Contractors who spray paddies, orchards and hillside plots need a six-rotor spraying drone that one person can unload from a van, fill and fly. They run their own fleets and pay for every repair, so a bent or broken piece must be replaceable alone, with hand tools. We supply the bare airframe with tank, pump and spray gear. The buyer adds motors, rotors, flight controller and battery.

The machine works in dust, spray drift and agricultural chemicals, and is hosed down daily. Spray gear that strikes a stalk should give way and survive. Servicing the pump mustn't require emptying the tank. It is a middle-priced product.

The maker is a small sheet-metal and machining shop. It has no composite work, and moulds must pay for themselves at this volume.

| Subject | Target or limit |
|---|---|
| Volume | 200 a year |
| Liquid | 22 L, 22 kg |
| Bare airframe | 12 kg at most |
| Rotors | six, 700 mm across, 170 N each at most |
| Motor mounts | clamp on 35 mm round tube, rotor axis 20 mm from its end |
| Motor connection | XT90 with two signal pins |
| Hard landing | 860 N on the front or rear end of the landing gear, shared by both sides |
| Spraying | full tank out within 6 minutes; outer nozzles at least 1.6 m apart |
| Packed for transport, without rotors | 1,350 × 1,350 × 700 mm at most |
| Battery | 44.4 V, 6 kg; 120 A hovering, 220 A climbing, 450 A for seconds |
| Battery change | under a minute, without tools |
| Flight controller | M3 holes 45 mm apart in a square; 12-pin M12 plug |

---

**What the loads ask for**

The rotors set the span. I put the arm tips 785 mm from the centre at the sides and 805 mm on the four slanted arms, 60 degrees apart. With the rotor axes 20 mm further in, neighbouring axes are at least 775 mm apart, so 700 mm rotors clear each other by 75 mm.

The longest lever is on a side arm. From its rotor axis to the mouth of its root clamp is 590 mm, so full thrust gives 170 × 0.59 = 100 N m. A 35 × 1 tube has a section modulus of 883 mm³ and sees 114 MPa there. I use 7075 aluminium for the arms, since the shop has no composites. The outer tubes are 0.8 mm thick, because the moment falls towards the tip.

A single centre plate would have to take that moment in bending. At the clamp's middle it is 105 N m, and a 90 mm wide plate held to 200 MPa would need to be about 6 mm thick. Two 1.5 mm plates, 50 mm apart, carry it as push and pull with half the metal. The couple is 105 / 0.05 = 2.1 kN, or about 525 N for each of the four M4 screws that join a clamp to one plate. The clamps are extruded, bored and slit. Folded 1 mm rims close the sides, and tubular spacers hold the plates apart.

**Folding without a loose arm**

Opposite slanted tips are 1,610 mm apart, so the arms must fold. Folding them downwards fails: a side arm reaches 435 mm beyond its hinge, and the hinge is only 415 mm above the ground. I fold all six sideways instead, in the same sense, through 95 degrees about vertical pins.

At a side hinge the thrust makes 170 × 0.415 = 71 N m. Across fork ears 27 mm apart, the pin alone would see 2.6 kN. It could bear that, but clearance in its bushes would let the arm rock. An over-centre latch is quick, yet it pulls at one point of the circumference. I choose a threaded sleeve that runs onto a cone shared by both hinge halves and squeezes their lengthwise joint shut. The cone is 18 mm long, so nine turns of a 2 mm thread clear it. The sleeve's own cone runs 2 mm further, so it wedges before it can bottom. The price is 54 turns to free six arms.

The halves are turned and milled from 7075 extrusion, and the sleeve is hard anodised because it runs on aluminium. The motor cable passes through the open bore. It lies 19.5 mm from the pin, so folding draws in 19.5 × 1.66 = 32 mm. Waves in the cable inside both tubes provide the slack, by estimate about 40 mm.

**Twenty-two litres, kept low**

A tank wholly above the frame is simpler but carries all its liquid high. I let a sump pass through both plates, which hangs roughly 5.5 L below the tank's floor and gives the outlet a low point. Rotational moulding in 3 mm HDPE suits 200 tanks a year, when a blow mould would be hard to repay. Its walls can't hold accurate threads, so neck, outlet and feet are turned in HDPE and spin-welded on. Four M5 screws hold the tank from below.

**Spray gear that gives way**

Nozzles under the rotors would need liquid lines through the folding arms. I use two separate booms, and make each 20 × 0.8 tube both beam and pipe. Three nozzles sit on each boom, with a seventh under the nose. Seven tips at 0.6 L/min and 3 bar pass 4.2 L/min, so 22 L takes 5.2 minutes.

The bought diaphragm pump gives 5 L/min at 3.5 bar, which is 29 W of hydraulic power. Its motor turns 0.15 N m at 3,000 rpm, or 47 W. A quarter-turn valve under the sump isolates strainer and pump while the tank is full.

Each boom turns on an 8 mm shoulder screw. Disc springs press it between washers, and a ball detent marks both ends of its swing. I estimate 1.7 N m to start it, about 3 N at the tip, so in forward flight a stalk pushes it backwards instead of bending it.

**Landing gear from straight tube**

A bent hoop has fewer joints, but one bend scraps all of it. I use straight legs, skids and braces, joined by bolted clamps. Half the landing load, 430 N on a skid's very end, acts 205 mm from the leg: 88 N m on 270 mm³ gives 326 MPa. 6061 would yield at about 275 MPa, so the skids are 7075, at about 500 MPa. The nearer leg then carries 894 N. Leaning 20 degrees, it bends by 306 N × 127 mm = 39 N m at the brace, which is 174 MPa in its 0.8 mm wall, or 192 MPa with the push along the leg.

**Power**

The pack rides on a 2 mm plate that slides into grooved guides under the tail, held by a spring latch. Its keyed anti-spark socket is rated at 250 A, and 500 A for 10 s. Each arm draws 37 A climbing and 75 A at full thrust, within the XT90's 45 A and 90 A. A six-layer heavy-copper board shares the current out. The main rail has no fuse, since a blown one would drop the aircraft. The pack must bring its own protection, which the buyer has yet to confirm.

**Making, building and mending**

Flat metal pieces are laser-cut, and tubes are sawn and drilled in jigs. I pay for injection moulds only where one shape repeats or has a gripping surface: skid tees, socket bungs, nozzle caps and the filler cap.

The board goes on the bottom plate first, then the rims and deck, the clamps, the spacers and the top plate. Neutral silicone is then run along the rims' edges, seams and tab slots from outside, where a blade can cut it out again, and a foam ring is glued round each arm's hole. Battery posts and guides follow, then arms, legs, pump, tank and booms. Two pinch screws, reached through holes with rubber plugs, and a key screw release an arm. The rear arms' XT90 plugs are reached through the rear hatch. Those of the front and side arms go in through the sump's opening. The tank covers both, so changing any arm means lifting it off. Four bolts free a skid.

**Check against the brief**

- Liquid: 22 L, to be tested with a measured fill.
- Bare mass: to be weighed. I budgeted 9.4 kg; the sum of the groups in aluminium comes nearer 10.8 kg, and the power cables and hoses may take most of the 1.2 kg that is left. The screwed clamps that repair calls for come on top, so the 12 kg limit is at risk: all this has to be summed before release, and any excess taken out of frame, arms or gear.
- Rotors: 700 mm fits, with 75 mm between discs. The tubes stand 170 N at 114 MPa, against about 500 MPa; fatigue at their bolt holes has to be worked out. The folds need a proof test at 150 N m, and their sleeves a vibration test.
- Motor mounts, motor plugs and controller fittings: met, with 35 mm tube ends, two signal pins in each XT90, M3 holes 45 mm apart and a 12-pin M12 socket.
- Hard landing: skids and legs met on calculated stress, at 340 MPa beside the skids' bolt holes and 192 MPa, against about 500 MPa. The moulded tees and the complete gear are to be drop-tested.
- Emptying: 5.2 minutes at 3 bar by calculation, to be tested on the finished lines.
- Nozzle spread: met, at 1,774 mm against 1,600 mm. The centre nozzle is 480 mm to the side of its neighbours against 206 mm along the booms, so evenness needs a spray test.
- Packed size: met, at about 1,140 × 1,190 × 610 mm against 1,350 × 1,350 × 700 mm, if motors reach at most 100 mm from their rotor axes.
- Battery currents: met by the ratings of socket (250 A for 220 A, 500 A for 450 A) and plugs; the heating of board and leads is to be tested.
- Battery weight: plate met, at about 104 MPa under 6 kg at 2 g, against 275 MPa; the guides join the drop test.
- Battery change: to be tested.
- Pump service under a full tank: met, with the valve shut.
- Stalk strikes: to be tested for the booms in forward flight, otherwise missed. Struck from behind, a boom is already on its stop and can bend, and the centre nozzle is fixed. Each boom must swing forwards as well as back, and the centre nozzle needs a sprung hinge further to the right, since where it hangs now it would swing back into the pump's motor; stops and hoses have to be worked out for both.
- Repair piece by piece: partly missed. Hand tools suffice, but bonded pieces are changed in groups: an arm tube with its fold half, a boom with its knuckle, a leg with its socket, whose screws lie under the tank. Bonded end plugs would trap the skids' foam sleeves, so an M4 screw holds each plug, and the foam ends 10 mm short of it to keep the screw in reach. Screwed clamps must replace the glue on arm, boom, leg and rail tubes, and screws that on the arms' socket bungs; those must be headless and flush, because root clamps and motor mounts grip the tube there. They add weight, and the boom's joint must also seal.
- Daily hosing: to be tested. Lids and sump are sealed. Left open, the 8 mm key holes in the bottom plate, the 0.75 mm gaps round the arms, the battery socket's cut-out, and the rims' 2 mm seams, tab slots and dry edges would let water in. The board is varnished, but water on its unfused rail could start a fire or stop the rotors. So rubber plugs close the holes, foam rings bored to 33.5 mm grip the 35 mm arms, a 1 mm gasket lies under the socket's flange, and sealant closes the rims' seams, slots and edges. The board's heating must be tested in this closed frame. Both tests hold up the release, and so do the changes still due for repair, stalk strikes and corrosion, which aren't in the model that follows.
- Dust and chemicals: open. Copper fungicides pit the bare 6061 of booms, boom plugs, rails and rail clamps, so these must be anodised, the booms inside too; plastics, seals and sleeve threads need exposure tests.
- One-person use: to be tried, from van to take-off, with motors fitted.
- Cost: not costed; pieces, assembly and the moulds' payback have to be worked out for 200 a year.

design.py (build123d, millimetres) builds the pieces and their assembly, and ends with product, the parts list, where each made piece names the folder of its shop programs. Its other words: bodies: what moves as one, the first standing still; joins: how the copies of a body hold; joints: a tree, each at 0 in the pose drawn; stops: copies that meet at the end of a range; followers: pushed along until they touch; cables: drawn only; order: each copy with the way it comes from, and how far; show: about six seconds of the product at work; carries: the load of its use; yearly: how many are made in a year; spec: the ratings, loads, sizes and flows of such a product; drives: what moves each axis; tools: tool points with their payload. Part 1 of 4:

FILE: design.py
"""Six-arm folding crop-spraying drone, 22 litres: the bare airframe, with tank, pump and booms."""
import functools
import math

from build123d import *


def sin(degrees):
    return math.sin(math.radians(degrees))


def cos(degrees):
    return math.cos(math.radians(degrees))


# Screws
CLEAR = {3: 3.4, 4: 4.5, 5: 5.5, 6: 6.6}
PITCH = {3: 0.5, 4: 0.7, 5: 0.8, 6: 1}
G18, G18_PITCH, G14, G14_PITCH = 9.73, 0.907, 13.16, 1.337  # ISO 228 ports G1/8 and G1/4
PORT_DRILL, PORT_DEEP = 8.8, 8  # a G1/8 port's core and thread length
BOND = 0.25  # a bonded tube's socket is wider by this
SLIP = 0.1  # a slit clamp's bore is wider than its tube by this, until it is pinched

# Centre frame
ARM_Z, GAP = 415, 50
PLATE_T = 1.5
LOW_Z, TOP_Z = ARM_Z - GAP / 2 - PLATE_T, ARM_Z + GAP / 2 + PLATE_T
END_Y, SIDE_X, SIDE_HALF = 300, 182, 45
CORNER_R, CORNER_HALF, CORNER_BACK = 295, 42, 48
RIM_T, RIM_INSET, RIM_BEND, RIM_SEAM, RIM_PLAY = 1, 3.5, 1.5, 1.2, 1.5
TAB_W, TAB_PLAY = 24, 0.3
WELL_W, WELL_Y, WELL_R = 156, (-135, 69), 28  # the sump's way through both plates
HATCH_W, HATCH_Y, HATCH_R = 110, ((-260, -172), (106, 260)), 25
LID_T, LID_LAP, LID_SCREW, LID_SEAL = 0.8, 15, 10, (5, 3)  # a lid's edge and screws lie so far beyond its hatch; its gasket's width and free thickness
CLINCH_HOLE, CLINCH_H = 5.4, 2  # a lid is screwed down on its nuts, which limit the gasket's squeeze
WELL_SEAL = (6, 1, 3)  # a foam lip on each plate closes the well: its lap on the plate, its squeeze on the sump, its thickness
ARM_SEAL = (33.5, 44, 3)  # a foam ring on the rim grips each arm: its bore, outside and thickness
KEY_PLUG = (11, 1.2, 2)  # a rubber plug closes each hole for the hexagon key: its flange, the flange's thickness, and the barb's height
CLAMP_L, CLAMP_R, CLAMP_RIB, CLAMP_SLIT = 54, 19.5, 9, 1.5  # a slit ring between the plates holds each arm
CLAMP_EAR, CLAMP_PINCH, PINCH_REACH = (27.5, -6, 7), (17, 23), 8  # the ears' reach, underside and top; their screws, and the holes for the hexagon key
CLAMP_LIP, CLAMP_THROAT = 1.5, 32  # the arm stops on this lip, with its key hole at the screw
CLAMP_NOTCH = (22, 20, 5.2)  # the ears are cut away between their screws: width, floor and corners
RIB_SCREWS, RIB_PITCH, RIB_HOLE = 4, 13, 4.3
SPACER_D, SPACER_BORE, NOSE_SPACER = 8, 6, (52, -283)
STRIP_X, STRIP_Y = 30, (-152, 86)  # spacers that keep the top plate's cross strips from buckling under thrust
SPLIT = 0.2  # each half of a two-piece clamp stops so far short of the middle

# Arms; x runs outward from the hinge pin
ARM_D, ARM_WALL, ARM_STEP, INNER_L = 35, 1, 60, (193, 180)  # inner tubes of the side arms and of the slanted ones
THIN_WALL = 0.8  # of the outer arm tubes, legs, rails and booms
SIDE_FOLD, SIDE_TIP, SLANT_FOLD, SLANT_TIP = 350, 785, 445, 805
FOLD_RANGE, PIN_Y, PIN_D, BUSH_D = 95, 30, 6, 8
BARREL_R, BARREL_WALL, SOCKET_R, FLAT_Z, FLAT_W = 22, 2.8, 19.7, 19.2, 11
BASE_END, BASE_SEAT, BASE_BOLT, BASE_FACE, BASE_LUG, BASE_LUG_END = -75, -33, -52, -4, -26, 9
TONGUE_END, TONGUE_SEAT, TONGUE_FACE, TONGUE_LUG = 102, 60, 0.5, 19
CONE_X, CONE_R, SCARF_R = (22, 40), 21.1, 3.5  # the sleeve grips both halves over the cone's length, and shares the arm's moment with the hinge
CONE_DRAW = 2  # the sleeve's cone runs on past that of the halves, so that it wedges both and never bottoms
FOLD_RING = (12, 1.3)  # an O-ring squeezed between the tongue and each ear drags, and keeps a folded arm folded
LUG_HALF, LUG_TOP, EAR_R, FORK_HALF, FORK_FLOOR = 16, 39.5, 7.4, 11.05, 22.5
TONGUE_HALF, TONGUE_ROOT, TONGUE_FILLET, HEEL = 10, 20.5, 2, 8
LOCK_D, LOCK_PITCH, LOCK_THREAD, LOCK_RELIEF, LOCK_TURNS = 42, 2, (44, 64), 4, 9  # M42 x 2
SLEEVE_R, SLEEVE_TAIL, SLEEVE_END, SLEEVE_LIP, SLEEVE_BORE = 24.5, 58, 72, 66, 19.95
SEAL_X, SEAL_W, SEAL_R = 69, 2.7, 21.35  # groove for an O-ring 39 x 2
FLUTES, FLUTE_D, FLUTE_DEPTH = 14, 8, 0.6
TONGUE_BOLT = SLEEVE_END + LOCK_TURNS * LOCK_PITCH + 3.5  # its head keeps the sleeve captive; cross bolts back up the bonds in shear, and are only drawn snug
BUNG_D, BUNG_FLANGE, BUNG_WALL, BUNG_CUP = 32.9, 34.8, 1.5, 14  # a flanged cup is bonded into each end of an arm, and holds its socket
BUNG_FLAT = 16.8  # a flat on its flange keeps the gate's scar clear of the clamp's bore
PLUG, PLUG_NOSE, PLUG_PINS = (21, 11, 22), 10, (11, 4.5)  # XT90 with two signal pins; its power pins' pitch and diameter

# Tank; z from its floor
PAD_D, PAD_SET = 20, 8  # the tank stands on four feet, and lies on eight pads of their height, which aren't preloaded
PAD_SPOTS = [(25, -286), (84, -215), (105, -33), (84, 190)]
TANK_Z, TANK_WALL = TOP_Z + PAD_SET, 3
TANK_PLANS = {  # the right half's outline at three heights
    0: [(0, -308), (62, -305), (122, -279), (162, -228), (173, -170), (163, -90), (156, 0), (158, 90), (164, 165), (146, 215), (105, 256), (55, 278), (0, 284)],
    70: [(0, -305), (60, -302), (120, -276), (158, -226), (167, -170), (155, -90), (143, 0), (134, 90), (128, 170), (120, 235), (98, 292), (52, 326), (0, 334)],
    140: [(0, -295), (56, -292), (108, -268), (142, -222), (148, -170), (126, -90), (98, 0), (78, 90), (68, 175), (68, 260), (66, 322), (38, 360), (0, 370)],
}
TANK_BACK = [  # y, and the back's height at the middle and at the side
    (-340, 58, 38), (-280, 83, 63), (-220, 104, 84), (-160, 114, 92), (-100, 110, 96), (-40, 95, 91), (20, 96, 88),
    (80, 114, 85), (140, 122, 82), (200, 119, 80), (260, 109, 75), (320, 93, 63), (380, 72, 48),
]
BACK_HALF, SHOULDER_R, FOOT_R, BLEND_R = 180, 30, 10, 6
HANDLE_Y, HANDLE_R, HANDLE_TOP, HANDLE_W, HANDLE_T, HANDLE_ARC = 5, 310, 147, 46, 23, (35, 23)
CREASE_Y, CREASE_ENDS, CREASE_R = -150, ((45, 113), (120, 102)), 10  # a crease across each shoulder: x and z of its floor
BEAD_Z, BEAD_R, BEAD_DEPTH = -186, 8, 3  # a groove across the sump's front
NECK_Y, NECK_D, NECK_PITCH, NECK_TOP, MOUTH_D = 145, 112, 3, 151, 90
NECK_HOLE, NECK_BORE, NECK_LIP, WELD_PLAY = 106, 100, 4, 0.1  # the threaded neck and spigot are spin-welded into the tank
MOUND_R, MOUND_TOP, MOUND_LEAN = 65, 134, 38
SUMP_W, SUMP_Y, SUMP_Z, SUMP_R, SUMP_FALL = 146, (-130, 64), -229, 24, 8
SPIGOT_Y, SPIGOT_D, SPIGOT_Z, SPIGOT_HOLE, SPIGOT_LAND, DRAIN_D, DRAIN_THREAD = -33, 36, -245, 25, 24, 11.8, 11  # with a G1/4 port for the stop valve
TANK_BOLT, TANK_FOOT = (118, 120), 32  # the feet are spin-welded under the floor, which isn't pierced
INSERT_D, INSERT_HEAD, INSERT_ROOM = 8, (12, 1.5), (13, 2)  # a headed nut is captive in each foot, and is screwed down metal on metal
CAP_D, CAP_WALL, CAP_GRIP, CAP_RIBS, CAP_RIB = 130, 2.8, 13.5, 24, 3
CAP_RELIEF = 4.6  # at the end of a cap's thread; the gasket lies in it
GASKET_T, GASKET_SET, VENT_D, VENT_PITCH, VENT_L = 3, 2, 12, 1.5, 5  # closed-cell foam, which a hand squeezes until the cap stops on the strainer
CAP_GASKET = (102, 112.8)

# Landing gear; s runs up the leg from the skid
TUBE_D, TUBE_WALL, BRACE_D = 20, 1, 12
SKID_X, SKID_L, LEG_Y, LEG_LEAN = 283, 600, 95, 20
FOAM_D, FOAM_L, SKID_PLUG = 35, 165, (5, 10)  # the foam ends where the plug's stem does, which leaves the plug's screw in reach
SKID_Z = FOAM_D / 2
LEG_S = (LOW_Z - SKID_Z) / cos(LEG_LEAN)
LEG_FOOT, RAIL_S, COLLAR_S = 11, 162, 127
TEE_R, TEE_HALF, TEE_STEM, TEE_BOLT, TEE_BOSS = 13.2, 24, 54, 40, (11, 14)
SHOE, SHOE_BOSS, SHOE_L, SHOE_SEAT, SHOE_BOLT, SHOE_SCREW, SHOE_R = (24, 48, 9), 25, 38, 8, 27, 19, 6  # leg socket
COLLAR_R, COLLAR_T, EAR_W, SLIT, COLLAR_SCREW = 12.5, 12, 13, 2, 24
BRACE_FLAT, BRACE_EYE = 22, 7
BRACE_DRAIN = (180, 2)  # lets the anodising bath run out
BRACE_X = SKID_X - COLLAR_S * sin(LEG_LEAN) - COLLAR_SCREW * cos(LEG_LEAN)
BRACE_Z = SKID_Z + COLLAR_S * cos(LEG_LEAN) - COLLAR_SCREW * sin(LEG_LEAN)
HUB_R, HUB_T, HUB_W, HUB_L, HUB_SEAT, HUB_BOLT, HUB_SCREW = 14.5, 24, 24, 33, 13, 24, 20.5  # rail clamp
HUB_SPACER = (22, 0.9)  # the brace sets its collars' height, and a spacer on each sets the rail's

# Booms; u runs outward from the rail
BOOM_RISE, BOOM_RANGE, PIVOT_U, BOOM_END = 9, 90, 150, 680
NOZZLE_U, NOZZLE_PITCH, NOZZLES_A_SIDE = 250, 206, 3
SADDLE_W, SADDLE_T, SADDLE_SCREW, SADDLE_R, SADDLE_FOOT, SADDLE_Y = 40, 12, 15.5, 13, 7.5, 46
RAIL_PIN, RAIL_PIN_TOP = 10, -6.5  # a pin in each block keys it to the rail, and sets the boom's rise
WING_DROP, WING_T = 17, 2.5
WING = [(-62, 22, 8), (-22, 62, 8), (18, 78, 10), (120, 42, 30), (205, 20, 8)]
WING_WINDOW = (-42, 14)
BLOCK, BLOCK_T, BLOCK_EDGE, BLOCK_SCREW = [(-26, 27, 5), (46, 13, 5)], 8.5, 1.5, ((-18, 19), (-18, -19))
KNUCKLE_R, KNUCKLE_W, KNUCKLE_H, KNUCKLE_L, KNUCKLE_SEAT, KNUCKLE_PORT = 17, 25, 26, 63, 43, 32
PIVOT_D, PIVOT_L, WASHER_T, DETENT_R, DIMPLE_D, STOP_D, STOP_L, STOP_OUT = 8, 40, 1.6, 12.5, 2.9, 5, 16, 3.8
DISC, DISC_SET = (8.2, 16, 0.9), 1.1  # two disc springs, 1.25 high when free; the pivot's nut sets them to 600 N
PIVOT_BORE, STOP_BORE, STOP_DEPTH, WATERWAY = PIVOT_D + 0.1, STOP_D - 0.03, STOP_L - STOP_OUT + 1, 8
BOOM_DROP = WING_DROP + WING_T + WASHER_T + KNUCKLE_H / 2
BOOM_PLUG, PLUG_EDGES = (3, 10), (4, 1.5)

# Nozzles; the boom lies along x
BODY_X, BODY_W, BODY_FLANGE, BODY_Z = (-9.5, 13), 20, 8.5, -48
FEED_X, FEED_D, FEED_SEAT, FEED_FLOOR, FEED_RING = 5.5, 3, 9.8, -12.2, (3, 3)  # seat for the O-ring
FEED_PORT, FEED_PIN_L, FEED_PIN_TOP = 3.2, 16, -7  # a hollow pin keys the nozzle to its port, and the liquid runs through it
VALVE_Z, VALVE_D, VALVE_PITCH, VALVE_THREAD, VALVE_LIFT = -34, 14, 1, 5, 1.5
VALVE_RING, VALVE_GROOVE = (15, 1.5), (18.1, 1.15)  # the O-ring in the valve's shoulder seals on the body's face
SEAT_X, SEAT_D, CHAMBER_X = 6, 6, 3.5
STUB_D, STUB_Z, STUB_BORE, STUB_DEPTH, JET_D = 15, -63.6, 9, 13, 4
BAYONET_D, BAYONET_W, BAYONET_T, BAYONET_Z, BAYONET_TURN = 19, 4, 2.5, -57, 90  # two lugs on the stub take the quarter-turn cap
TRACK_FLOOR, TRACK_H, TRACK_RAMP = 3.6, 3.5, [(-4, -0.8), (2, 0.3), (3.4, 0)]  # the lugs' slots in the cap: a ramp, a crest that they click over, and their seat
FAN_SKEW = 8  # the fans lie along the boom, turned so far that neighbours overlap without meeting
TIP_D, TIP_FLATS, TIP_FLANGE, TIP_T = 10, 8, 15, 2  # flanged spray tip to ISO 8169; the cap keys it by its flats
TIP_GASKET, TIP_SET, SCREEN = (12, 15, 2.5), 2, (10.6, 1.5)  # the gasket, its squeezed height, and the strainer's flange inside it, which stays free while the cap rides over its crest
NUT_D, NUT_R, NUT_WALL, NUT_TOP, NUT_L, NUT_RIBS = 30, 11.4, 2.4, -53, 24, 10
FEED_END, JET_END = VALVE_Z + 5, VALVE_Z + 2  # where the two drillings end
STRAP_X = sum(BODY_X) / 2

# Pump, manifold and their hanger
MANIFOLD_AT, MANIFOLD_W, MANIFOLD_X, MANIFOLD_BORE = (0, -226, 256), 25, (-82, -14, 16), 8
MANIFOLD_PORTS, MANIFOLD_SCREWS, MANIFOLD_DROP, PORT_DEPTH = (-56, -28), (-68, -42), 8.2, 11
MANIFOLD_END = FEED_X + 2.5  # of its waterway
HANGER_T, HANGER_BEND, HANGER_X, HANGER_LIP = 3, 4, (-54, -14), 48
HANGER_Y = MANIFOLD_AT[1] + MANIFOLD_W / 2
HANGER_WEB = [(-14, 232, 8), (-58, 196, 8), (-116, 196, 6), (-116, 250, 8), (-54, 290, 20)]
HANGER_SCREWS = [(x, HANGER_Y + y) for x in (-46, -22) for y in (22, 40)]
MOUNT_H, PUMP_FOOT, PUMP_PORT, PUMP_HALF = 10, 27, -42, 26
PUMP_AT = (-56, HANGER_Y + HANGER_T + MOUNT_H + PUMP_FOOT, 222)
PUMP_MOUNTS = [(x, z) for x in (-50, -14) for z in (-16, 16)]
PUMP_SOCKET = 33  # top of the M12 socket on the pump's case
GLAND_AT, GLAND_HOLE = (-56, -152), 12.3
GROMMET_AT, GROMMET = (56, -152), (12, 8, 16, 2)  # for the leads of aerials, whose masts clamp on the arms: hole, bore, flange and its thickness
TIE_S, HOSE_ON_LEG = 271, (-9.1, 10.8)  # where a boom's hose is tied to the front leg

# Battery tray and electrics
POST_D, POST_L, POST_X, POST_Y, POST_THREAD, POST_EDGE = 8, 126, 100, (84, 260), 10, 0.4
GUIDE_X, GUIDE_Y, GUIDE_H, GROOVE_X, GROOVE_H, GROOVE_Y = (88, 109.5), (76, 284), 14, 94, 2.5, 80
GUIDE_WAIST, GUIDE_BOSS, GUIDE_MOUTH = 99, 8, (18, 12)  # the groove flares over this length to this height
TIE_T, TIE_W = 1.5, 16  # a bulkhead ties the guides at the front and braces them to the frame; a strip ties them at the rear
BULKHEAD_FOOT, BULKHEAD_HEAD, BULKHEAD_BAR = (84, 110), 42, 14
TRAY_T, TRAY_PLAY, TRAY_END, TRAY_GRIP, LATCH_Y = 2, 0.4, 352, (90, 24, 330), 236
TRAY_RAMP, TRAY_EAR = (5, 11), (6, 10)  # the front corners push the latch aside; the ears stop the plate at home, and bar it handle first
TRAY_VENTS, STRAP_W, STRAP_Y, STRAP_SLOT = (9, 22, 120, 15), 25, (125, 215), 72
TRAY_Z = LOW_Z - POST_L - GUIDE_H / 2
BOARD, BOARD_R, BOARD_Y, BOARD_UP, BOARD_SCREW, BOARD_HOLE = (84, 124, 2.4), 4, 172, 6.5, (37, 57), 3.2
ARM_ROWS, ARM_LANES, LEAD_Y = (-18, 6, 6, -18, -42, -42), (93, 0, 0, 93, 87, 87), 10.5  # the leads' ways to the six arms
ARM_LEADS = {"minus": (37, -3.5, 5), "plus": (25, 2.5, 5), "signal": (17, 6.5, 1.6)}  # pad's x, height at the plug, diameter
SCREEN_PAD = 3.5  # an arm's pulse lead is screened, and the screen is its return: its pad lies so far from the pulse's
ARM_CABLE = 11  # within an arm the three run as one cable, in a braided sleeve
CABLE_WAVE, CABLE_LEAD_IN = 50, (29, 11)  # it crosses the tube so often, at 45 degrees, and turns in to a socket so far before it
MAIN_X, MAIN_Y, MAIN_LEAD, PUMP_PADS, PUMP_LEAD = (9, 19), 50, 8, (6, -50), 2
MAIN_HOLE, ARM_HOLE = 5.5, 3.5  # the board's holes for 6 and 10 AWG
SOCKET, SOCKET_SCREW, SOCKET_UP = (50, 20), 31, 9  # cut-out of the battery socket
SOCKET_SEAL = 1  # thickness of the gasket between its flange and the rim
SOCKET_KEY = (4, 8.5)  # a keyway over its plus pole lets the pack's plug in one way only: width, and reach from the pole's axis
SIGNAL_Y, SIGNAL_HOLE, SIGNAL_HEADER, SIGNAL_LANE = -182, 16.3, (34, 46), 79.5  # the flight controller's socket, its header on the board, and its lead's way
DECK, DECK_Y, DECK_SCREW, DECK_PATTERN, DECK_WINDOW = (76, 62, 1.5), -227, (32, 23), 45, 36  # the flight controller stands on this deck, under the front lid
DECK_LIP = (28, 13)  # the upright lip for its socket: width, and height above the socket

# The pump's plug, M12 to IEC 61076-2-101
PUMP_PLUG_SPOTS = [(-1.945, 1.945), (-1.945, -1.945), (1.945, -1.945)]  # pins' places, x and y
PUMP_PLUG_PIND = 1  # pin diameter
PUMP_PLUG_THREAD = 12  # ring's outside thread, pitch 1 mm; a plug with pins screws into its socket
PUMP_PLUG_REACH = 8.5  # thread length
PUMP_PLUG_RINGD = 20  # grip diameter of the ring
PUMP_PLUG_RINGL = 14  # ring length
PUMP_PLUG_CUPD = 10  # diameter of the cup round the pins
PUMP_PLUG_CORE = 8.7  # bore of the cup
PUMP_PLUG_BODY = 19  # body diameter
PUMP_PLUG_TURN = 26  # from the front end to the bend
PUMP_PLUG_ANGLE = 0  # bend
PUMP_PLUG_ARM = 29  # from the bend to the cable's end
PUMP_PLUG_CABLE = 6.5  # thickest cable

# The gland for the pump's cable
GLAND_D = 12  # entry thread, major diameter
GLAND_TL = 8  # length of the entry thread, from the hexagon
GLAND_RING = 1  # sealing ring under the hexagon, squeezed
GLAND_S = 15  # spanner size of body and dome nut
GLAND_H = 21  # height above the panel, tightened
GLAND_HEX = 5.0  # top of the body's hexagon above the panel
GLAND_NECK = 12.4  # neck inside the dome nut
GLAND_SEAL = 9.8  # outside of the seal
GLAND_CMAX = 7  # thickest cable
GLAND_NS = 18  # spanner size of the locknut
GLAND_NT = 5  # thickness of the locknut
GLAND_PANEL = 2  # panel between sealing ring and locknut, as drawn

# The flight controller's socket, M12 to IEC 61076-2-101
SIGNAL_SPOTS = [(-1.077, 2.96), (-2.728, 1.575), (-3.102, -0.547), (-2.025, -2.413), (-0.0, -3.15), (2.025, -2.413), (3.102, -0.547), (2.728, 1.575), (1.077, 2.96), (0.0, 1.2), (-1.039, -0.6), (1.039, -0.6)]  # contacts' places, x and y
SIGNAL_PIND = 0.76  # pin diameter of the plug
SIGNAL_KEYS = [90]  # keyways round the insert, only indicated
SIGNAL_RIBS = []  # ribs round the insert in place of keyways (B), only indicated
SIGNAL_KEYW = 0.9  # width of keyway or rib, only indicated
SIGNAL_MATE = 12  # inner thread, which takes the screw of a cable plug with pins, pitch 1 mm
SIGNAL_CORE = 8.4  # insert diameter
SIGNAL_DEEP = 9  # depth of the room for the plug
SIGNAL_THREAD = 16  # thread in the panel
SIGNAL_FACE = 10  # front end above the seat
SIGNAL_TAIL = 9  # housing behind the seat
SIGNAL_CUP = 4  # length of the solder ends
SIGNAL_L = 23  # length overall
SIGNAL_FLANGE = 20  # flange diameter
SIGNAL_FZ = -3  # where the flange begins
SIGNAL_FT = 3  # flange thickness
SIGNAL_NUT = 19  # nut across flats
SIGNAL_NZ = 2  # where the nut begins
SIGNAL_NUTT = 3  # nut thickness

MIN = (Align.CENTER, Align.CENTER, Align.MIN)
MAX = (Align.CENTER, Align.CENTER, Align.MAX)
FLIP, ALONG_X, ALONG_Y = Rot(180, 0, 0), Rot(0, 90, 0), Rot(-90, 0, 0)


# Sketches that several pieces share

def outline(points):
    """A polygon of (x, y) or (x, y, corner radius)."""
    with BuildSketch() as sketch:
        Polygon(*[p[:2] for p in points], align=None)
        for p in points:
            if len(p) > 2:
                fillet(sketch.vertices().sort_by_distance((*p[:2], 0))[0], p[2])
    face = sketch.sketch.face()
    return face if face.normal_at().Z > 0 else -face


def both_sides(points):
    """The whole outline from the half above the x axis."""
    return [*points, *[(p[0], -p[1], *p[2:]) for p in points[::-1]]]


def half_section(points):
    """(r, z) points, to be revolved about z."""
    return Plane.XZ * outline(points)


def loop(points, inset):
    """A smooth closed line through points, moved inward by inset."""
    line = Edge.make_spline([Vector(p) for p in points], periodic=True)
    return Edge.make_spline([Vector(p) + Vector(0, 0, inset).cross(line.tangent_at(Vector(p))) for p in points], periodic=True)


def spot(place, x=0, y=0, z=0):
    return tuple(round(v, 3) for v in (place * Pos(x, y, z)).position)


def way(place, x=0, y=0, z=0):
    return tuple(round(v, 6) for v in (place * Pos(x, y, z)).position - place.position)


# Where the links lie

SLANTED = [k % 3 != 0 for k in range(6)]
ARM_SIDES = [1 if cos(ARM_STEP * k) > 0 else -1 for k in range(6)]
FOLD_R = [SLANT_FOLD if s else SIDE_FOLD for s in SLANTED]
TIP_X = [SLANT_TIP - SLANT_FOLD if s else SIDE_TIP - SIDE_FOLD for s in SLANTED]
ARMS = [Rot(0, 0, ARM_STEP * k) * Pos(r, 0, ARM_Z) for k, r in enumerate(FOLD_R)]
ROOT_X = [BASE_SEAT - INNER_L[s] for s in SLANTED]
RIB_X = [RIB_PITCH * (n - (RIB_SCREWS - 1) / 2) for n in range(RIB_SCREWS)]
CLAMP_REACH = CLAMP_L / 2 - CLAMP_LIP - BUNG_WALL  # from a tube's end to the middle of its clamp
CLAMPS = [arm * Pos(x + CLAMP_REACH, 0, 0) for arm, x in zip(ARMS, ROOT_X)]
KEY_X = RIB_X[1]  # the rib screw here is longer: its tip keys the tube, along the arm and about it
SIDES = [Rot(0, 0, 0), Rot(0, 0, 180)]
GEAR = [side * Pos(SKID_X, 0, SKID_Z) * Rot(0, -LEG_LEAN, 0) for side in SIDES]
LEGS = [gear * Pos(0, y, 0) for gear in GEAR for y in (-LEG_Y, LEG_Y)]
SHOES = [side * Pos(SKID_X - LEG_S * sin(LEG_LEAN), y, LOW_Z) for side in SIDES for y in (-LEG_Y, LEG_Y)]
WINGS = [gear * Pos(0, 0, RAIL_S) * Rot(0, LEG_LEAN - BOOM_RISE, 0) for gear in GEAR]
BOOMS = [wing * Pos(PIVOT_U, 0, -BOOM_DROP) for wing in WINGS]
NOZZLE_X = [NOZZLE_U - PIVOT_U + k * NOZZLE_PITCH for k in range(NOZZLES_A_SIDE)]
NOZZLES = [boom * Pos(x, 0, 0) for boom in BOOMS for x in NOZZLE_X] + [Pos(MANIFOLD_AT)]
RIB_HOLES, KEYED_HOLES = [spot(c, x)[:2] for c in CLAMPS for x in RIB_X], [spot(c, KEY_X)[:2] for c in CLAMPS]
PINCH_HOLES = [spot(c, side * CLAMP_PINCH[0], CLAMP_PINCH[1])[:2] for c in CLAMPS for side in (-1, 1)]
LEG_HOLES = [spot(s, y=y)[:2] for s in SHOES for y in (-SHOE_SCREW, SHOE_SCREW)]
TANK_HOLES, BOARD_HOLES, DECK_HOLES = ([(i * x, j * y) for i in (1, -1) for j in (1, -1)] for x, y in (TANK_BOLT, BOARD_SCREW, DECK_SCREW))
POST_HOLES, STRIP_HOLES = ([(i * x, y) for i in (1, -1) for y in rows] for x, rows in ((POST_X, POST_Y), (STRIP_X, STRIP_Y)))
FRAME_HOLES = STRIP_HOLES + [(i * NOSE_SPACER[0], NOSE_SPACER[1]) for i in (1, -1)]
STANDOFFS = [(x, y + BOARD_Y) for x, y in BOARD_HOLES] + [(x, y + DECK_Y) for x, y in DECK_HOLES]


# Centre frame

def plate_quarter(inset=0):
    """The plate's edge from the side arm to the tail, moved inward by inset."""
    slant = Rot(0, 0, ARM_STEP)
    r, half = CORNER_R - inset, CORNER_HALF - inset
    end = (END_Y - inset - r * sin(ARM_STEP)) / cos(ARM_STEP)
    return [(SIDE_X - inset, SIDE_HALF), *[spot(slant, *p)[:2] for p in ((CORNER_R - CORNER_BACK, -half), (r, -half), (r, end))]]


def rim_line(end):
    """The middle of the rear rim's wall, or of the right one's."""
    side, waist, corner, tail = plate_quarter(RIM_INSET)
    waist = tuple(Vector(waist) + (Vector(corner if end else side) - Vector(waist)).normalized() * RIM_SEAM)[:2]
    if end:
        return [waist, corner, tail, *[(-x, y) for x, y in (tail, corner, waist)]]
    return both_sides([side, waist][::-1])[::-1]


def rim_tabs(end):
    line = rim_line(end)
    return [Pos((a[0] + b[0]) / 2, (a[1] + b[1]) / 2) * Rot(0, 0, math.degrees(math.atan2(b[1] - a[1], b[0] - a[0]))) for a, b in zip(line, line[1:])]


def centre_plate(holes=(), hatches=()):
    quarter = [(x, y, 4) for x, y in plate_quarter()]
    with BuildPart() as plate:
        with BuildSketch():
            add(outline(both_sides(quarter + [(-x, y, r) for x, y, r in quarter[::-1]])))
            for width, (y0, y1), radius in [(WELL_W, WELL_Y, WELL_R), *hatches]:
                with Locations((0, (y0 + y1) / 2)):
                    RectangleRounded(width, y1 - y0, radius, mode=Mode.SUBTRACT)
            with Locations(*[side * tab for side in SIDES for end in (True, False) for tab in rim_tabs(end)]):
                Rectangle(TAB_W + 2 * TAB_PLAY, RIM_T + TAB_PLAY, mode=Mode.SUBTRACT)
            for d, places in [(RIB_HOLE, RIB_HOLES), (CLEAR[4], LEG_HOLES + FRAME_HOLES + POST_HOLES), (CLEAR[5], TANK_HOLES), *holes]:
                with Locations(*places):
                    Circle(d / 2, mode=Mode.SUBTRACT)
        extrude(amount=PLATE_T)
    return plate.part


def hatch_plan(rows, more):
    """A hatch's edge, moved outward by more."""
    with BuildSketch() as plan:
        with Locations((0, sum(rows) / 2)):
            RectangleRounded(HATCH_W + 2 * more, rows[1] - rows[0] + 2 * more, HATCH_R + more)
    return plan.sketch.face()


def lid_holes(rows):
    """At each corner of a hatch, and in the middle of each side."""
    middle, x, y = sum(rows) / 2, HATCH_W / 2 + LID_SCREW, (rows[1] - rows[0]) / 2 + LID_SCREW
    back = (HATCH_R + LID_SCREW) * (1 - cos(45))
    return [(i * (x - back * abs(j)), middle + j * (y - back * abs(i))) for i in (-1, 0, 1) for j in (-1, 0, 1) if i or j]


LID_HOLES = [p for rows in HATCH_Y for p in lid_holes(rows)]


def make_top_plate():
    return centre_plate([(CLINCH_HOLE, LID_HOLES)], [(HATCH_W, y, HATCH_R) for y in HATCH_Y])


def lid(rows):
    with BuildPart() as cover:
        extrude(hatch_plan(rows, LID_LAP), amount=LID_T)
        with Locations(*lid_holes(rows)):
            Hole(CLEAR[4] / 2)
    return cover.part


def lid_gasket(rows):
    with BuildPart() as gasket:
        with BuildSketch():
            add(hatch_plan(rows, LID_SEAL[0]))
            add(hatch_plan(rows, 0), mode=Mode.SUBTRACT)
        extrude(amount=LID_SEAL[1])
    return gasket.part


def make_front_lid():
    return lid(HATCH_Y[0])


def make_rear_lid():
    return lid(HATCH_Y[1])


def make_front_gasket():
    return lid_gasket(HATCH_Y[0])


def make_rear_gasket():
    return lid_gasket(HATCH_Y[1])


WELL_SEAL_EDGES = [(w + 2 * more, y[1] - y[0] + 2 * more, r + more) for w, y, r, more in ((WELL_W, WELL_Y, WELL_R, WELL_SEAL[0]), (SUMP_W, SUMP_Y, SUMP_R, -WELL_SEAL[1]))]


def make_well_seal():
    with BuildPart() as seal:
        with BuildSketch():
            RectangleRounded(*WELL_SEAL_EDGES[0])
            RectangleRounded(*WELL_SEAL_EDGES[1], mode=Mode.SUBTRACT)
        extrude(amount=WELL_SEAL[2])
    return seal.part


def make_arm_seal():
    return ring(*ARM_SEAL)


def make_bottom_plate():
    return centre_plate([(CLEAR[4], HANGER_SCREWS), (PINCH_REACH, PINCH_HOLES), (4.2, STANDOFFS), (GLAND_HOLE, [GLAND_AT]), (GROMMET[0], [GROMMET_AT])])


def rim(end, socket=False):
    with BuildPart() as wall:
        with BuildSketch():
            with BuildLine():
                FilletPolyline(*rim_line(end), radius=RIM_BEND + RIM_T / 2)
            trace(line_width=RIM_T)
        extrude(amount=GAP / 2, both=True)
        with Locations(*rim_tabs(end)):
            Box(TAB_W, RIM_T, GAP + 2 * PLATE_T)
        for angle in (ARM_STEP, 2 * ARM_STEP) if end else (0,):
            with Locations(Rot(0, 0, angle) * Pos((CORNER_R if end else SIDE_X) - RIM_INSET, 0, 0) * ALONG_X):
                Cylinder((ARM_D + RIM_PLAY) / 2, 4 * RIM_T, mode=Mode.SUBTRACT)
        if socket:
            with BuildSketch(Plane.XZ.offset(RIM_INSET - END_Y)):
                with Locations((0, SOCKET_UP)):
                    RectangleRounded(*SOCKET, 2)
                    with GridLocations(2 * SOCKET_SCREW, 0, 2, 1):
                        Circle(CLEAR[3] / 2)
            extrude(amount=RIM_T, both=True, mode=Mode.SUBTRACT)
    return wall.part


def make_front_rim():
    return rim(True)


def make_rear_rim():
    return rim(True, socket=True)


def make_socket_gasket():
    with BuildPart() as gasket:
        with BuildSketch():
            RectangleRounded(2 * SOCKET_SCREW + 10, SOCKET[1] + 5, 3)
            RectangleRounded(*SOCKET, 2, mode=Mode.SUBTRACT)
            with GridLocations(2 * SOCKET_SCREW, 0, 2, 1):
                Circle(CLEAR[3] / 2, mode=Mode.SUBTRACT)
        extrude(amount=SOCKET_SEAL)
    return gasket.part


def make_side_rim():
    return rim(False)


def clamp_plan(half=GAP / 2):
    """Seen along the arm: the ring, a rib to each plate, and the ears."""
    reach, low, high = CLAMP_EAR
    with BuildSketch() as plan:
        Circle(CLAMP_R)
        Rectangle(CLAMP_RIB, 2 * half)
        with Locations((reach / 2, (low + high) / 2)):
            RectangleRounded(reach, high - low, 0.8)
        fillet(plan.vertices().filter_by(lambda v: abs(math.hypot(v.X, v.Y) - CLAMP_R) < 0.01 and abs(v.Y) > 1), 1)
    return plan.sketch.face()


def make_root_clamp():
    """The tube lies along x."""
    with BuildPart() as clamp:
        extrude(Plane.YZ * clamp_plan(), amount=CLAMP_L / 2, both=True)
        with Locations(Pos(CLAMP_L / 2, 0, 0) * ALONG_X):
            CounterBoreHole(CLAMP_THROAT / 2, (ARM_D + SLIP) / 2, CLAMP_L - CLAMP_LIP)
        chamfer(clamp.edges().filter_by(GeomType.CIRCLE).filter_by(lambda e: abs(e.radius - (ARM_D + SLIP) / 2) < 0.01).sort_by(Axis.X)[-1], 0.5)
        Box(CLAMP_L, 2 * CLAMP_R + 10, CLAMP_SLIT, align=(Align.CENTER, Align.MIN, Align.CENTER), mode=Mode.SUBTRACT)
        with BuildSketch():
            with Locations((0, CLAMP_NOTCH[1])):
                RectangleRounded(CLAMP_NOTCH[0], GAP, CLAMP_NOTCH[2], align=(Align.CENTER, Align.MIN))
        extrude(amount=GAP, both=True, mode=Mode.SUBTRACT)
        with GridLocations(RIB_PITCH, 0, RIB_SCREWS, 1):
            Hole(2)
        with Locations(*[(side * CLAMP_PINCH[0], CLAMP_PINCH[1]) for side in (-1, 1)]):
            Hole(2)
            Cylinder(CLEAR[4] / 2, CLAMP_R, align=MAX, mode=Mode.SUBTRACT)
    return clamp.part


def tube(d, wall, length, holes=(), ports=(), turn=0):
    """From z = 0 up; bolt holes go right through along x, ports only through the wall, turned so far from +x."""
    with BuildPart() as pipe:
        with BuildSketch():
            Circle(d / 2)
            Circle(d / 2 - wall, mode=Mode.SUBTRACT)
        extrude(amount=length)
        for z in holes:
            with Locations(Pos(0, 0, z) * ALONG_X):
                Hole(CLEAR[4] / 2)
        for z in ports:
            with Locations(Pos(0, 0, z) * Rot(0, 0, turn) * ALONG_X):
                Cylinder(FEED_PORT / 2, d, align=MIN, mode=Mode.SUBTRACT)
    return pipe.part


RAIL_L = 2 * (LEG_Y - HUB_SEAT) - 1
TUBES = {  # diameter, wall, length, bolt holes, ports and their turn
    "spacer": (SPACER_D, (SPACER_D - SPACER_BORE) / 2, GAP),
    "rail_spacer": (*HUB_SPACER, RAIL_S - COLLAR_S - (HUB_T + COLLAR_T) / 2),
    **{name: (ARM_D, ARM_WALL, length, [CLAMP_REACH + KEY_X, length + BASE_BOLT - BASE_SEAT]) for name, length in zip(("side_inner_tube", "inner_tube"), INNER_L)},
    "side_tube": (ARM_D, THIN_WALL, TIP_X[0] - BUNG_WALL - TONGUE_SEAT, [TONGUE_BOLT - TONGUE_SEAT]),
    "slant_tube": (ARM_D, THIN_WALL, TIP_X[1] - BUNG_WALL - TONGUE_SEAT, [TONGUE_BOLT - TONGUE_SEAT]),
    "leg": (TUBE_D, THIN_WALL, LEG_S - SHOE_SEAT - LEG_FOOT, [TEE_BOLT - LEG_FOOT, LEG_S - SHOE_BOLT - LEG_FOOT]),
    "skid": (TUBE_D, TUBE_WALL, SKID_L, [SKID_PLUG[1] / 2, SKID_L / 2 - LEG_Y, SKID_L / 2 + LEG_Y, SKID_L - SKID_PLUG[1] / 2]),
    "rail": (TUBE_D, THIN_WALL, RAIL_L, *[[RAIL_L / 2 - y, RAIL_L / 2 + y] for y in (LEG_Y - HUB_BOLT, SADDLE_Y)], 90 + LEG_LEAN - BOOM_RISE),
    "boom": (TUBE_D, THIN_WALL, BOOM_END - PIVOT_U - KNUCKLE_SEAT, [], [x + FEED_X - KNUCKLE_SEAT for x in NOZZLE_X]),
    "skid_sleeve": (FOAM_D, (FOAM_D - TUBE_D) / 2 + 0.25, FOAM_L),
}


def make_spacer():
    return tube(*TUBES["spacer"])


# Arms

def make_inner_tube():
    return tube(*TUBES["inner_tube"])


def make_side_inner_tube():
    return tube(*TUBES["side_inner_tube"])


def make_side_tube():
    return tube(*TUBES["side_tube"])


def make_slant_tube():
    return tube(*TUBES["slant_tube"])


SEAT_R, WAY_R = (ARM_D + BOND) / 2, ARM_D / 2 - ARM_WALL
BASE_OUTSIDE = [(BASE_END, BARREL_R - 1), (BASE_END + 1, BARREL_R), (BASE_END + 9, BARREL_R), (BASE_END + 14, SOCKET_R), (BASE_SEAT - 7, SOCKET_R), (BASE_SEAT - 2, BARREL_R), (CONE_X[0], BARREL_R), (CONE_X[1], CONE_R)]
BASE_INSIDE = [(BASE_END, SEAT_R + 0.5), (BASE_END + 0.5, SEAT_R), (BASE_SEAT, SEAT_R), (BASE_SEAT, WAY_R), (BASE_SEAT + 1.5, WAY_R), (BASE_SEAT + 4.5, BARREL_R - BARREL_WALL), (CONE_X[1], BARREL_R - BARREL_WALL)]
TONGUE_OUTSIDE = [(-HEEL, BARREL_R), (CONE_X[0], BARREL_R), (CONE_X[1], CONE_R), (CONE_X[1], SOCKET_R - 0.1), (LOCK_THREAD[0], SOCKET_R - 0.1), (LOCK_THREAD[0], LOCK_D / 2),
                  (LOCK_THREAD[1] - 1.3, LOCK_D / 2), (LOCK_THREAD[1], SOCKET_R), (TONGUE_END - 2, SOCKET_R), (TONGUE_END, SOCKET_R - 0.7)]
TONGUE_INSIDE = [(-HEEL, BARREL_R - BARREL_WALL), (CONE_X[0], BARREL_R - BARREL_WALL), (CONE_X[1], SEAT_R), (TONGUE_SEAT - 5, SEAT_R), (TONGUE_SEAT - 2, WAY_R),
                 (TONGUE_SEAT, WAY_R), (TONGUE_SEAT, SEAT_R), (TONGUE_END - 0.5, SEAT_R), (TONGUE_END, SEAT_R + 0.5)]
SLEEVE_OUTSIDE = [(CONE_X[0], SLEEVE_R - 1), (CONE_X[0] + 1, SLEEVE_R), (SLEEVE_TAIL, SLEEVE_R), (SLEEVE_END, 22.6)]
CONE_SLOPE = (BARREL_R - CONE_R) / (CONE_X[1] - CONE_X[0])
CONE_END = (CONE_X[1] + CONE_DRAW, CONE_R - CONE_DRAW * CONE_SLOPE)
SLEEVE_INSIDE = [(CONE_X[0], BARREL_R + 0.4), (CONE_X[0] + 0.5, BARREL_R - 0.5 * CONE_SLOPE), CONE_END, (SLEEVE_LIP - LOCK_RELIEF, LOCK_D / 2), (SLEEVE_LIP - LOCK_RELIEF, LOCK_D / 2 + 0.2),
                 (SLEEVE_LIP, LOCK_D / 2 + 0.2), (SLEEVE_LIP, SLEEVE_BORE), (SEAL_X - SEAL_W / 2, SLEEVE_BORE), (SEAL_X - SEAL_W / 2, SEAL_R), (SEAL_X + SEAL_W / 2, SEAL_R), (SEAL_X + SEAL_W / 2, SLEEVE_BORE), (SLEEVE_END, SLEEVE_BORE)]


def base_plan():
    """Seen from above: the scarf on the -y side, and the fork's ears."""
    low, out = PIN_Y - EAR_R, BARREL_R + 3
    with BuildSketch() as plan:
        add(outline([(BASE_END - 5, -out), (CONE_X[1], -out), (CONE_X[1], 0, SCARF_R), (BASE_FACE, 0, SCARF_R), (BASE_FACE, low, SCARF_R), (0, low),
                     (0, PIN_Y + EAR_R), (-5, PIN_Y + EAR_R, 10), (BASE_LUG - 2, low + 0.5), (BASE_END - 5, low + 0.5)]))
        with Locations((0, PIN_Y)):
            Circle(EAR_R)
    return plan.sketch.face()


def tongue_plan():
    """Seen from above: the scarf on the +y side, and the tongue with the heel that ends the fold."""
    r, out, face = PIN_Y - FORK_FLOOR, BARREL_R + 3, CONE_X[1] + TONGUE_FACE
    heel = Pos(0, PIN_Y) * Rot(0, 0, -FOLD_RANGE)
    flat, corner = spot(heel, 0, -r)[:2], spot(heel, -HEEL, -r)[:2]
    with BuildSketch() as plan:
        add(outline([(TONGUE_FACE, 0), (face, 0, SCARF_R - 0.3), (face, -out), (TONGUE_END + 5, -out), (TONGUE_END + 5, FORK_FLOOR), (TONGUE_LUG + 2, FORK_FLOOR),
                     (5, corner[1], 10), corner, flat, (TONGUE_FACE, PIN_Y)]))
        with Locations((0, PIN_Y)):
            Circle(r)
        fillet(plan.vertices().sort_by_distance((TONGUE_FACE, FORK_FLOOR, 0))[0], SCARF_R - 0.3)
    return plan.sketch.face()


def fold_half(outside, inside, lug, plan, bolt, bore):
    with BuildPart() as half:
        revolve(outline(outside + inside[::-1]), Axis.X)
        with BuildSketch(Plane.YZ.offset(lug[0])):
            Rectangle(LUG_TOP, 2 * LUG_HALF, align=(Align.MIN, Align.CENTER))
            Circle(BARREL_R - 2, mode=Mode.SUBTRACT)
        extrude(amount=lug[1] - lug[0])
        extrude(plan, amount=2 * BARREL_R, both=True, mode=Mode.INTERSECT)
        with Locations(Pos(bolt, 0, FLAT_Z), FLIP * Pos(bolt, 0, FLAT_Z)):
            Box(FLAT_W, ARM_D, 5, align=MIN, mode=Mode.SUBTRACT)
        with Locations((bolt, 0)):
            Hole(CLEAR[4] / 2)
        with Locations((0, PIN_Y)):
            Hole(bore / 2)
    return half.part


def make_fold_base():
    with BuildPart() as base:
        add(fold_half(BASE_OUTSIDE, BASE_INSIDE, (BASE_LUG, BASE_LUG_END), base_plan(), BASE_BOLT, PIN_D))
        with Locations((0, FORK_FLOOR + 15)):
            Box(80, 30, 2 * FORK_HALF, mode=Mode.SUBTRACT)
    return base.part


def make_fold_tongue():
    with BuildPart() as tongue:
        add(fold_half(TONGUE_OUTSIDE, TONGUE_INSIDE, (-HEEL, TONGUE_LUG), tongue_plan(), TONGUE_BOLT, BUSH_D))
        with BuildSketch(Plane.YZ):
            with Locations(*[(TONGUE_ROOT + 15, side * (TONGUE_HALF + 5)) for side in (1, -1)]):
                RectangleRounded(30, 10, TONGUE_FILLET)
        extrude(amount=30, both=True, mode=Mode.SUBTRACT)
    return tongue.part


def make_lock_sleeve():
    with BuildPart() as sleeve:
        revolve(outline(SLEEVE_OUTSIDE + SLEEVE_INSIDE[::-1]), Axis.X)
        with BuildSketch(Plane.YZ):
            with PolarLocations(SLEEVE_R - FLUTE_DEPTH + FLUTE_D / 2, FLUTES):
                Circle(FLUTE_D / 2)
        extrude(amount=SLEEVE_END, mode=Mode.SUBTRACT)
    return sleeve.part


BUNG_SEAT = BUNG_CUP + PLUG[2] - PLUG_NOSE  # z from the flange's face into the tube; the socket's back bears here


def plug_plan(more):
    with BuildSketch() as plan:
        RectangleRounded(PLUG[0] + 2 * more, PLUG[1] + 2 * more, max(1 + more, 0.5))
    return plan.sketch.face()


def bung_room():
    """The cup, the socket's pocket, and the cable's way through the ledge."""
    r = BUNG_D / 2 - BUNG_WALL
    with BuildPart() as room:
        revolve(half_section([(0, 0), (r, 0), (r - 0.15, BUNG_CUP, 0.5), (0, BUNG_CUP)]))
        extrude(Pos(0, 0, BUNG_CUP) * plug_plan(0.18), amount=BUNG_SEAT - BUNG_CUP, taper=0.6)
        extrude(Pos(0, 0, BUNG_SEAT) * plug_plan(0.05), amount=BUNG_WALL)
        with Locations(*[(side * PLUG[0] / 2, 0, BUNG_SEAT) for side in (1, -1)]):
            Box(4, 2 * PLUG[1], BUNG_WALL, align=MIN, mode=Mode.SUBTRACT)
    return room.part


def make_tip_bung():
    r, floor = BUNG_D / 2, BUNG_CUP + BUNG_WALL
    with BuildPart() as bung:
        revolve(half_section([(0, 0), (BUNG_FLANGE / 2, 0), (BUNG_FLANGE / 2, BUNG_WALL), (r, BUNG_WALL), (r - 0.15, floor, 1.5), (0, floor)]))
        extrude(Pos(0, 0, floor) * plug_plan(BUNG_WALL), amount=BUNG_SEAT - BUNG_CUP, taper=0.6)
        add(bung_room(), mode=Mode.SUBTRACT)
        with Locations((BUNG_FLAT, 0, 0)):
            Box(BUNG_WALL, BUNG_FLANGE, BUNG_WALL, align=(Align.MIN, Align.CENTER, Align.MIN), mode=Mode.SUBTRACT)
    return bung.part


# Tank

@functools.cache
def tank_body(wall):
    """The tank's outside, or with wall the room in it."""
    hub = Axis((0, HANDLE_Y, HANDLE_TOP - HANDLE_R - HANDLE_T / 2), (-1, 0, 0))
    with BuildPart() as sump:
        with BuildSketch(Plane.XY.offset(2 * TANK_WALL)):
            with Locations((0, sum(SUMP_Y) / 2)):
                RectangleRounded(SUMP_W - 2 * wall, SUMP_Y[1] - SUMP_Y[0] - 2 * wall, SUMP_R - wall)
        extrude(amount=SPIGOT_Z)
        floor, rise = SUMP_Z + wall, (SUMP_W - SPIGOT_LAND) * sin(SUMP_FALL) / cos(SUMP_FALL)
        funnel = half_section([(0, floor), (SPIGOT_LAND, floor), (SUMP_W, floor + rise), (SUMP_W, FOOT_R), (0, FOOT_R)])
        revolve(Pos(0, SPIGOT_Y) * Rot(0, 0, 90) * funnel, Axis((0, SPIGOT_Y, 0), (0, 0, 1)), mode=Mode.INTERSECT)
        fillet(sump.faces().filter_by(GeomType.CONE)[0].edges().filter_by(lambda e: e.center().Z > floor + 5), FOOT_R + 4 - wall)
        with Locations(Pos(0, SUMP_Y[0] + BEAD_DEPTH - BEAD_R, BEAD_Z) * ALONG_X):
            Cylinder(BEAD_R + wall, 2 * SUMP_W, mode=Mode.SUBTRACT)
    with BuildPart() as body:
        loft([Pos(0, 0, z) * Face(Wire([loop(plan + [(-x, y) for x, y in plan[-2:0:-1]], wall)])) for z, plan in TANK_PLANS.items()])
        for y, middle, side in TANK_BACK:
            with BuildSketch(Plane.XZ.offset(-y)):
                with BuildLine():
                    arch = ThreePointArc((-BACK_HALF, side - wall), (0, middle - wall), (BACK_HALF, side - wall))
                    Polyline(arch @ 1, (BACK_HALF, wall), (-BACK_HALF, wall), arch @ 0)
                make_face()
        loft(mode=Mode.INTERSECT)
        fillet(body.faces().sort_by(Axis.Z)[-1].edges(), SHOULDER_R - wall)
        fillet(body.faces().sort_by(Axis.Z)[0].edges(), FOOT_R - wall)
        with Locations(Pos(0, NECK_Y, MOUND_TOP - wall) * Rot(0, 0, 90)):
            Cone(MOUND_R - wall / 2 + 32 * sin(MOUND_LEAN) / cos(MOUND_LEAN), MOUND_R - wall / 2, 32, align=MAX)
        fillet(body.edges(Select.NEW), 2 * BLEND_R + wall)
        fillet(body.faces().sort_by(Axis.Z)[-1].edges(), 2 * BLEND_R - wall)
        with BuildSketch(Plane(hub.position, (1, 0, 0), (0, -1, 0)).rotated((HANDLE_ARC[0], 0, 0))):
            with Locations((0, HANDLE_R)):
                Ellipse(HANDLE_W / 2 - wall, HANDLE_T / 2 - wall)
        revolve(axis=hub, revolution_arc=sum(HANDLE_ARC))
        fillet(body.edges(Select.NEW), BLEND_R + wall)
        seat, top = NECK_Y - NECK_D / 2 - 1, MOUND_TOP - wall  # the handle's root stays clear of the neck
        extrude(Plane.YZ * outline([(seat, top), (NECK_Y, top), (NECK_Y, top + 15), (seat - 45, top + 15)]), amount=HANDLE_W, both=True, mode=Mode.SUBTRACT)
        add(sump.part)
        fillet(body.edges(Select.NEW), BLEND_R + wall)
        for side in (1, -1):
            start, end = (Vector(side * x, CREASE_Y, z + CREASE_R) for x, z in CREASE_ENDS)
            with Locations(Plane((start + end) / 2, z_dir=end - start)):
                Cylinder(CREASE_R + wall, 2 * (end - start).length, mode=Mode.SUBTRACT)
    return body.part


def make_tank():
    mouth = Pos(0, NECK_Y, MOUND_TOP) * Edge.make_circle(NECK_HOLE / 2)
    skins = [Face.extrude(mouth, (0, 0, -TANK_WALL))]
    for wall in (0, TANK_WALL):
        top, *rest = sorted(tank_body(wall).faces(), key=lambda face: (face.center() - mouth.arc_center).length + (face.geom_type != GeomType.PLANE) * NECK_D)
        skins += [*rest, Face(top.outer_wire(), [Wire(Pos(0, 0, -wall) * mouth)])]
    with BuildPart() as tank:
        add(Solid(Shell(skins)))
        with Locations((0, SPIGOT_Y, SUMP_Z)):
            Cylinder(SPIGOT_HOLE / 2, 3 * TANK_WALL, mode=Mode.SUBTRACT)
    return tank.part


def stub_profile(d, hole, length):
    """A stub on the tank's wall, from its sealing face to the end of its pilot."""
    pilot = (hole - WELD_PLAY) / 2
    return [(d / 2 - 1.5, length), (d / 2, length - 1.5), (d / 2, 0), (pilot, 0), (pilot, 0.5 - TANK_WALL), (pilot - 0.5, -TANK_WALL)]


NECK_L, SPIGOT_L = NECK_TOP - MOUND_TOP, SUMP_Z - SPIGOT_Z
NECK_INSIDE = [(NECK_BORE / 2, -TANK_WALL), (NECK_BORE / 2, NECK_L - NECK_LIP - 3), (MOUTH_D / 2, NECK_L - NECK_LIP), (MOUTH_D / 2, NECK_L)]


def make_filler_neck():
    with BuildPart() as neck:
        revolve(half_section(stub_profile(NECK_D, NECK_HOLE, NECK_L) + NECK_INSIDE))
    return neck.part


def make_outlet_spigot():
    port = [(DRAIN_D / 2, -TANK_WALL), (DRAIN_D / 2, SPIGOT_L - DRAIN_THREAD), (G14 / 2, SPIGOT_L - DRAIN_THREAD), (G14 / 2, SPIGOT_L)]
    with BuildPart() as spigot:
        revolve(half_section(stub_profile(SPIGOT_D, SPIGOT_HOLE, SPIGOT_L) + port))
    return spigot.part

def make_tank_foot():
    """z up from the top plate; the upper face is welded."""
    with BuildPart() as foot:
        Cylinder(TANK_FOOT / 2, PAD_SET, align=MIN)
        with Locations((0, 0, PAD_SET)):
            CounterBoreHole(INSERT_D / 2, INSERT_ROOM[0] / 2, INSERT_ROOM[1])
    return foot.part


CAP_R = NECK_D / 2 + CAP_WALL - 0.3
CAP_INSIDE = [(0, 0.4), (MOUTH_D / 2 + 1, 0.4), (MOUTH_D / 2 + 1.5, 0), (NECK_D / 2 + 0.2, 0), (NECK_D / 2 + 0.2, -CAP_RELIEF), (NECK_D / 2, -CAP_RELIEF), (NECK_D / 2, -GASKET_SET - CAP_GRIP)]  # z from the face that bears on the gasket
CAP_OUTSIDE = [(CAP_R + 0.3, -GASKET_SET - CAP_GRIP), (CAP_R, CAP_WALL, 2.5), (50, CAP_WALL), (49, CAP_WALL + 1), (46, CAP_WALL + 1), (45, CAP_WALL), (VENT_D / 2 + 3, CAP_WALL), (VENT_D / 2 + 2.6, VENT_L), (0, VENT_L)]


def grip_ribs(r, reach, low, high, count):
    """Upright ribs round a cap, from radius r out to reach."""
    with BuildPart() as ribs:
        with BuildSketch(Plane.XY.offset(low)):
            with PolarLocations((r + reach) / 2, count):
                RectangleRounded(reach - r, CAP_RIB, 1)
        extrude(amount=high - low, taper=1)
    return ribs.part


def make_filler_cap(inside=CAP_INSIDE, vent=VENT_D):
    low = -GASKET_SET - CAP_GRIP
    with BuildPart() as cap:
        revolve(half_section(inside + CAP_OUTSIDE))
        add(grip_ribs(CAP_R - 1.7, CAP_D / 2, low, CAP_WALL - 2.5, CAP_RIBS))
        Hole(vent / 2)
    return cap.part


def ring(bore, outside, thickness):
    with BuildPart() as flat:
        with BuildSketch():
            Circle(outside / 2)
            Circle(bore / 2, mode=Mode.SUBTRACT)
        extrude(amount=thickness)
    return flat.part


def make_cap_gasket():
    return ring(*CAP_GASKET, GASKET_T)


def make_tank_pad():
    with BuildPart() as pad:
        Cylinder(PAD_D / 2, PAD_SET, align=MIN)
    return pad.part


# Landing gear

def make_leg():
    return tube(*TUBES["leg"])


def make_skid():
    return tube(*TUBES["skid"])


def make_rail():
    return tube(*TUBES["rail"])


def make_rail_spacer():
    return tube(*TUBES["rail_spacer"])


def make_skid_sleeve():
    return tube(*TUBES["skid_sleeve"])


def plug_profile(head_d, head, stem, edge, wall):
    r = TUBE_D / 2 - wall - BOND / 2
    return [(0, head), (head_d / 2, head, edge), (head_d / 2, 0), (r, 0), (r, 1 - stem), (r - 0.5, -stem), (0, -stem)]


def make_skid_plug():
    with BuildPart() as plug:
        revolve(half_section(plug_profile(FOAM_D - 1, *SKID_PLUG, PLUG_EDGES[0], TUBE_WALL)))
        with Locations(Pos(0, 0, -SKID_PLUG[1] / 2) * ALONG_X):
            Hole(2)
    return plug.part


def tee_form(radius, past):
    """The skid lies along x, the leg along y; whole, on both sides of the split."""
    with BuildPart() as form:
        Cylinder(radius, 2 * (TEE_HALF + past), rotation=(0, 90, 0))
        Cylinder(radius, TEE_STEM + past, rotation=(-90, 0, 0), align=MIN)
    return form.part


def make_tee_half():
    with BuildPart() as half:
        add(tee_form(TEE_R, 1))
        with Locations((0, 0, 0), (0, TEE_BOLT, 0)):
            Cone(TEE_BOSS[0] / 2 + 1, TEE_BOSS[0] / 2, TEE_BOSS[1], align=MIN)
        with BuildSketch(Plane.XY.offset(SPLIT)):
            with Locations((0, TEE_STEM)):
                Rectangle(2 * TEE_HALF, TEE_STEM + 2 * TEE_R, align=(Align.CENTER, Align.MAX))
        extrude(amount=2 * TEE_R, taper=1, mode=Mode.INTERSECT)
        add(tee_form(TUBE_D / 2, 5), mode=Mode.SUBTRACT)
        with Locations((0, 0, 0), (0, TEE_BOLT, 0)):
            Hole(CLEAR[4] / 2)
    return half.part


def shoe_boss():
    with BuildSketch() as boss:
        Circle(SHOE_BOSS / 2)
        Rectangle(SHOE[0], SHOE[1], mode=Mode.INTERSECT)
    return boss.sketch.face()


def make_leg_socket():
    """z runs up the leg; the slanted top bears on the bottom plate."""
    level = Rot(0, LEG_LEAN, 0)
    with BuildPart() as socket:
        with BuildSketch(Plane.XY.offset(-SHOE[2])):
            RectangleRounded(*SHOE[:2], SHOE_R)
        extrude(amount=2 * SHOE[2])
        extrude(Pos(0, 0, -SHOE_L) * shoe_boss(), amount=SHOE_L - SHOE[2])
        split(bisect_by=Plane(level), keep=Keep.BOTTOM)
        revolve(half_section([(0, -SHOE_SEAT), ((TUBE_D + BOND) / 2, -SHOE_SEAT), ((TUBE_D + BOND) / 2, 0.5 - SHOE_L), ((TUBE_D + BOND) / 2 + 0.5, -SHOE_L), (0, -SHOE_L)]), mode=Mode.SUBTRACT)
        with Locations(Pos(0, 0, -SHOE_BOLT) * ALONG_X):
            Hole(CLEAR[4] / 2)
        with Locations(*[level * Pos(0, y, 0) for y in (-SHOE_SCREW, SHOE_SCREW)]):
            Hole(2)
    return socket.part


def pinch_plan(radius, screw, block=None):
    """A ring round the leg, with ears toward -x and perhaps a block toward +x."""
    with BuildSketch() as plan:
        Circle(radius)
        with Locations((-(screw + 6) / 2, 0)):
            RectangleRounded(screw + 6, EAR_W, 1.5)
        if block:
            with Locations((block[0] / 2, 0)):
                RectangleRounded(*block, 1.5)
        fillet(plan.vertices().filter_by(lambda v: abs(math.hypot(v.X, v.Y) - radius) < 0.01 and abs(v.Y) > 1), 5.5)
    return plan.sketch.face()


def pinch_clamp(plan, thickness, screw):
    with BuildPart() as clamp:
        extrude(plan, amount=thickness / 2, both=True)
        Hole((TUBE_D + SLIP) / 2)
        chamfer(clamp.edges().filter_by(GeomType.CIRCLE).filter_by(lambda e: abs(e.radius - (TUBE_D + SLIP) / 2) < 0.01), 0.3)
        Box(3 * screw, SLIT, thickness, align=(Align.MAX, Align.CENTER, Align.CENTER), mode=Mode.SUBTRACT)
        with Locations(Pos(-screw, 0, 0) * ALONG_Y):
            Hole(2)
            Cylinder(CLEAR[4] / 2, EAR_W, align=MIN, mode=Mode.SUBTRACT)
    return clamp.part


def make_brace_collar():
    return pinch_clamp(pinch_plan(COLLAR_R, COLLAR_SCREW), COLLAR_T, COLLAR_SCREW)


def make_rail_clamp():
    with BuildPart() as clamp:
        add(pinch_clamp(pinch_plan(HUB_R, HUB_SCREW, (HUB_L, HUB_W)), HUB_T, HUB_SCREW))
        with Locations(Pos(HUB_SEAT, 0, 0) * ALONG_X):
            Cylinder((TUBE_D + BOND) / 2, HUB_L, align=MIN, mode=Mode.SUBTRACT)
        with Locations(Pos(HUB_BOLT, 0, 0) * ALONG_Y):
            Hole(CLEAR[4] / 2)
    return clamp.part


BRACE_HALF, BRACE_WIDE = BRACE_X + BRACE_EYE, math.pi * (BRACE_D - TUBE_WALL) / 2 + TUBE_WALL
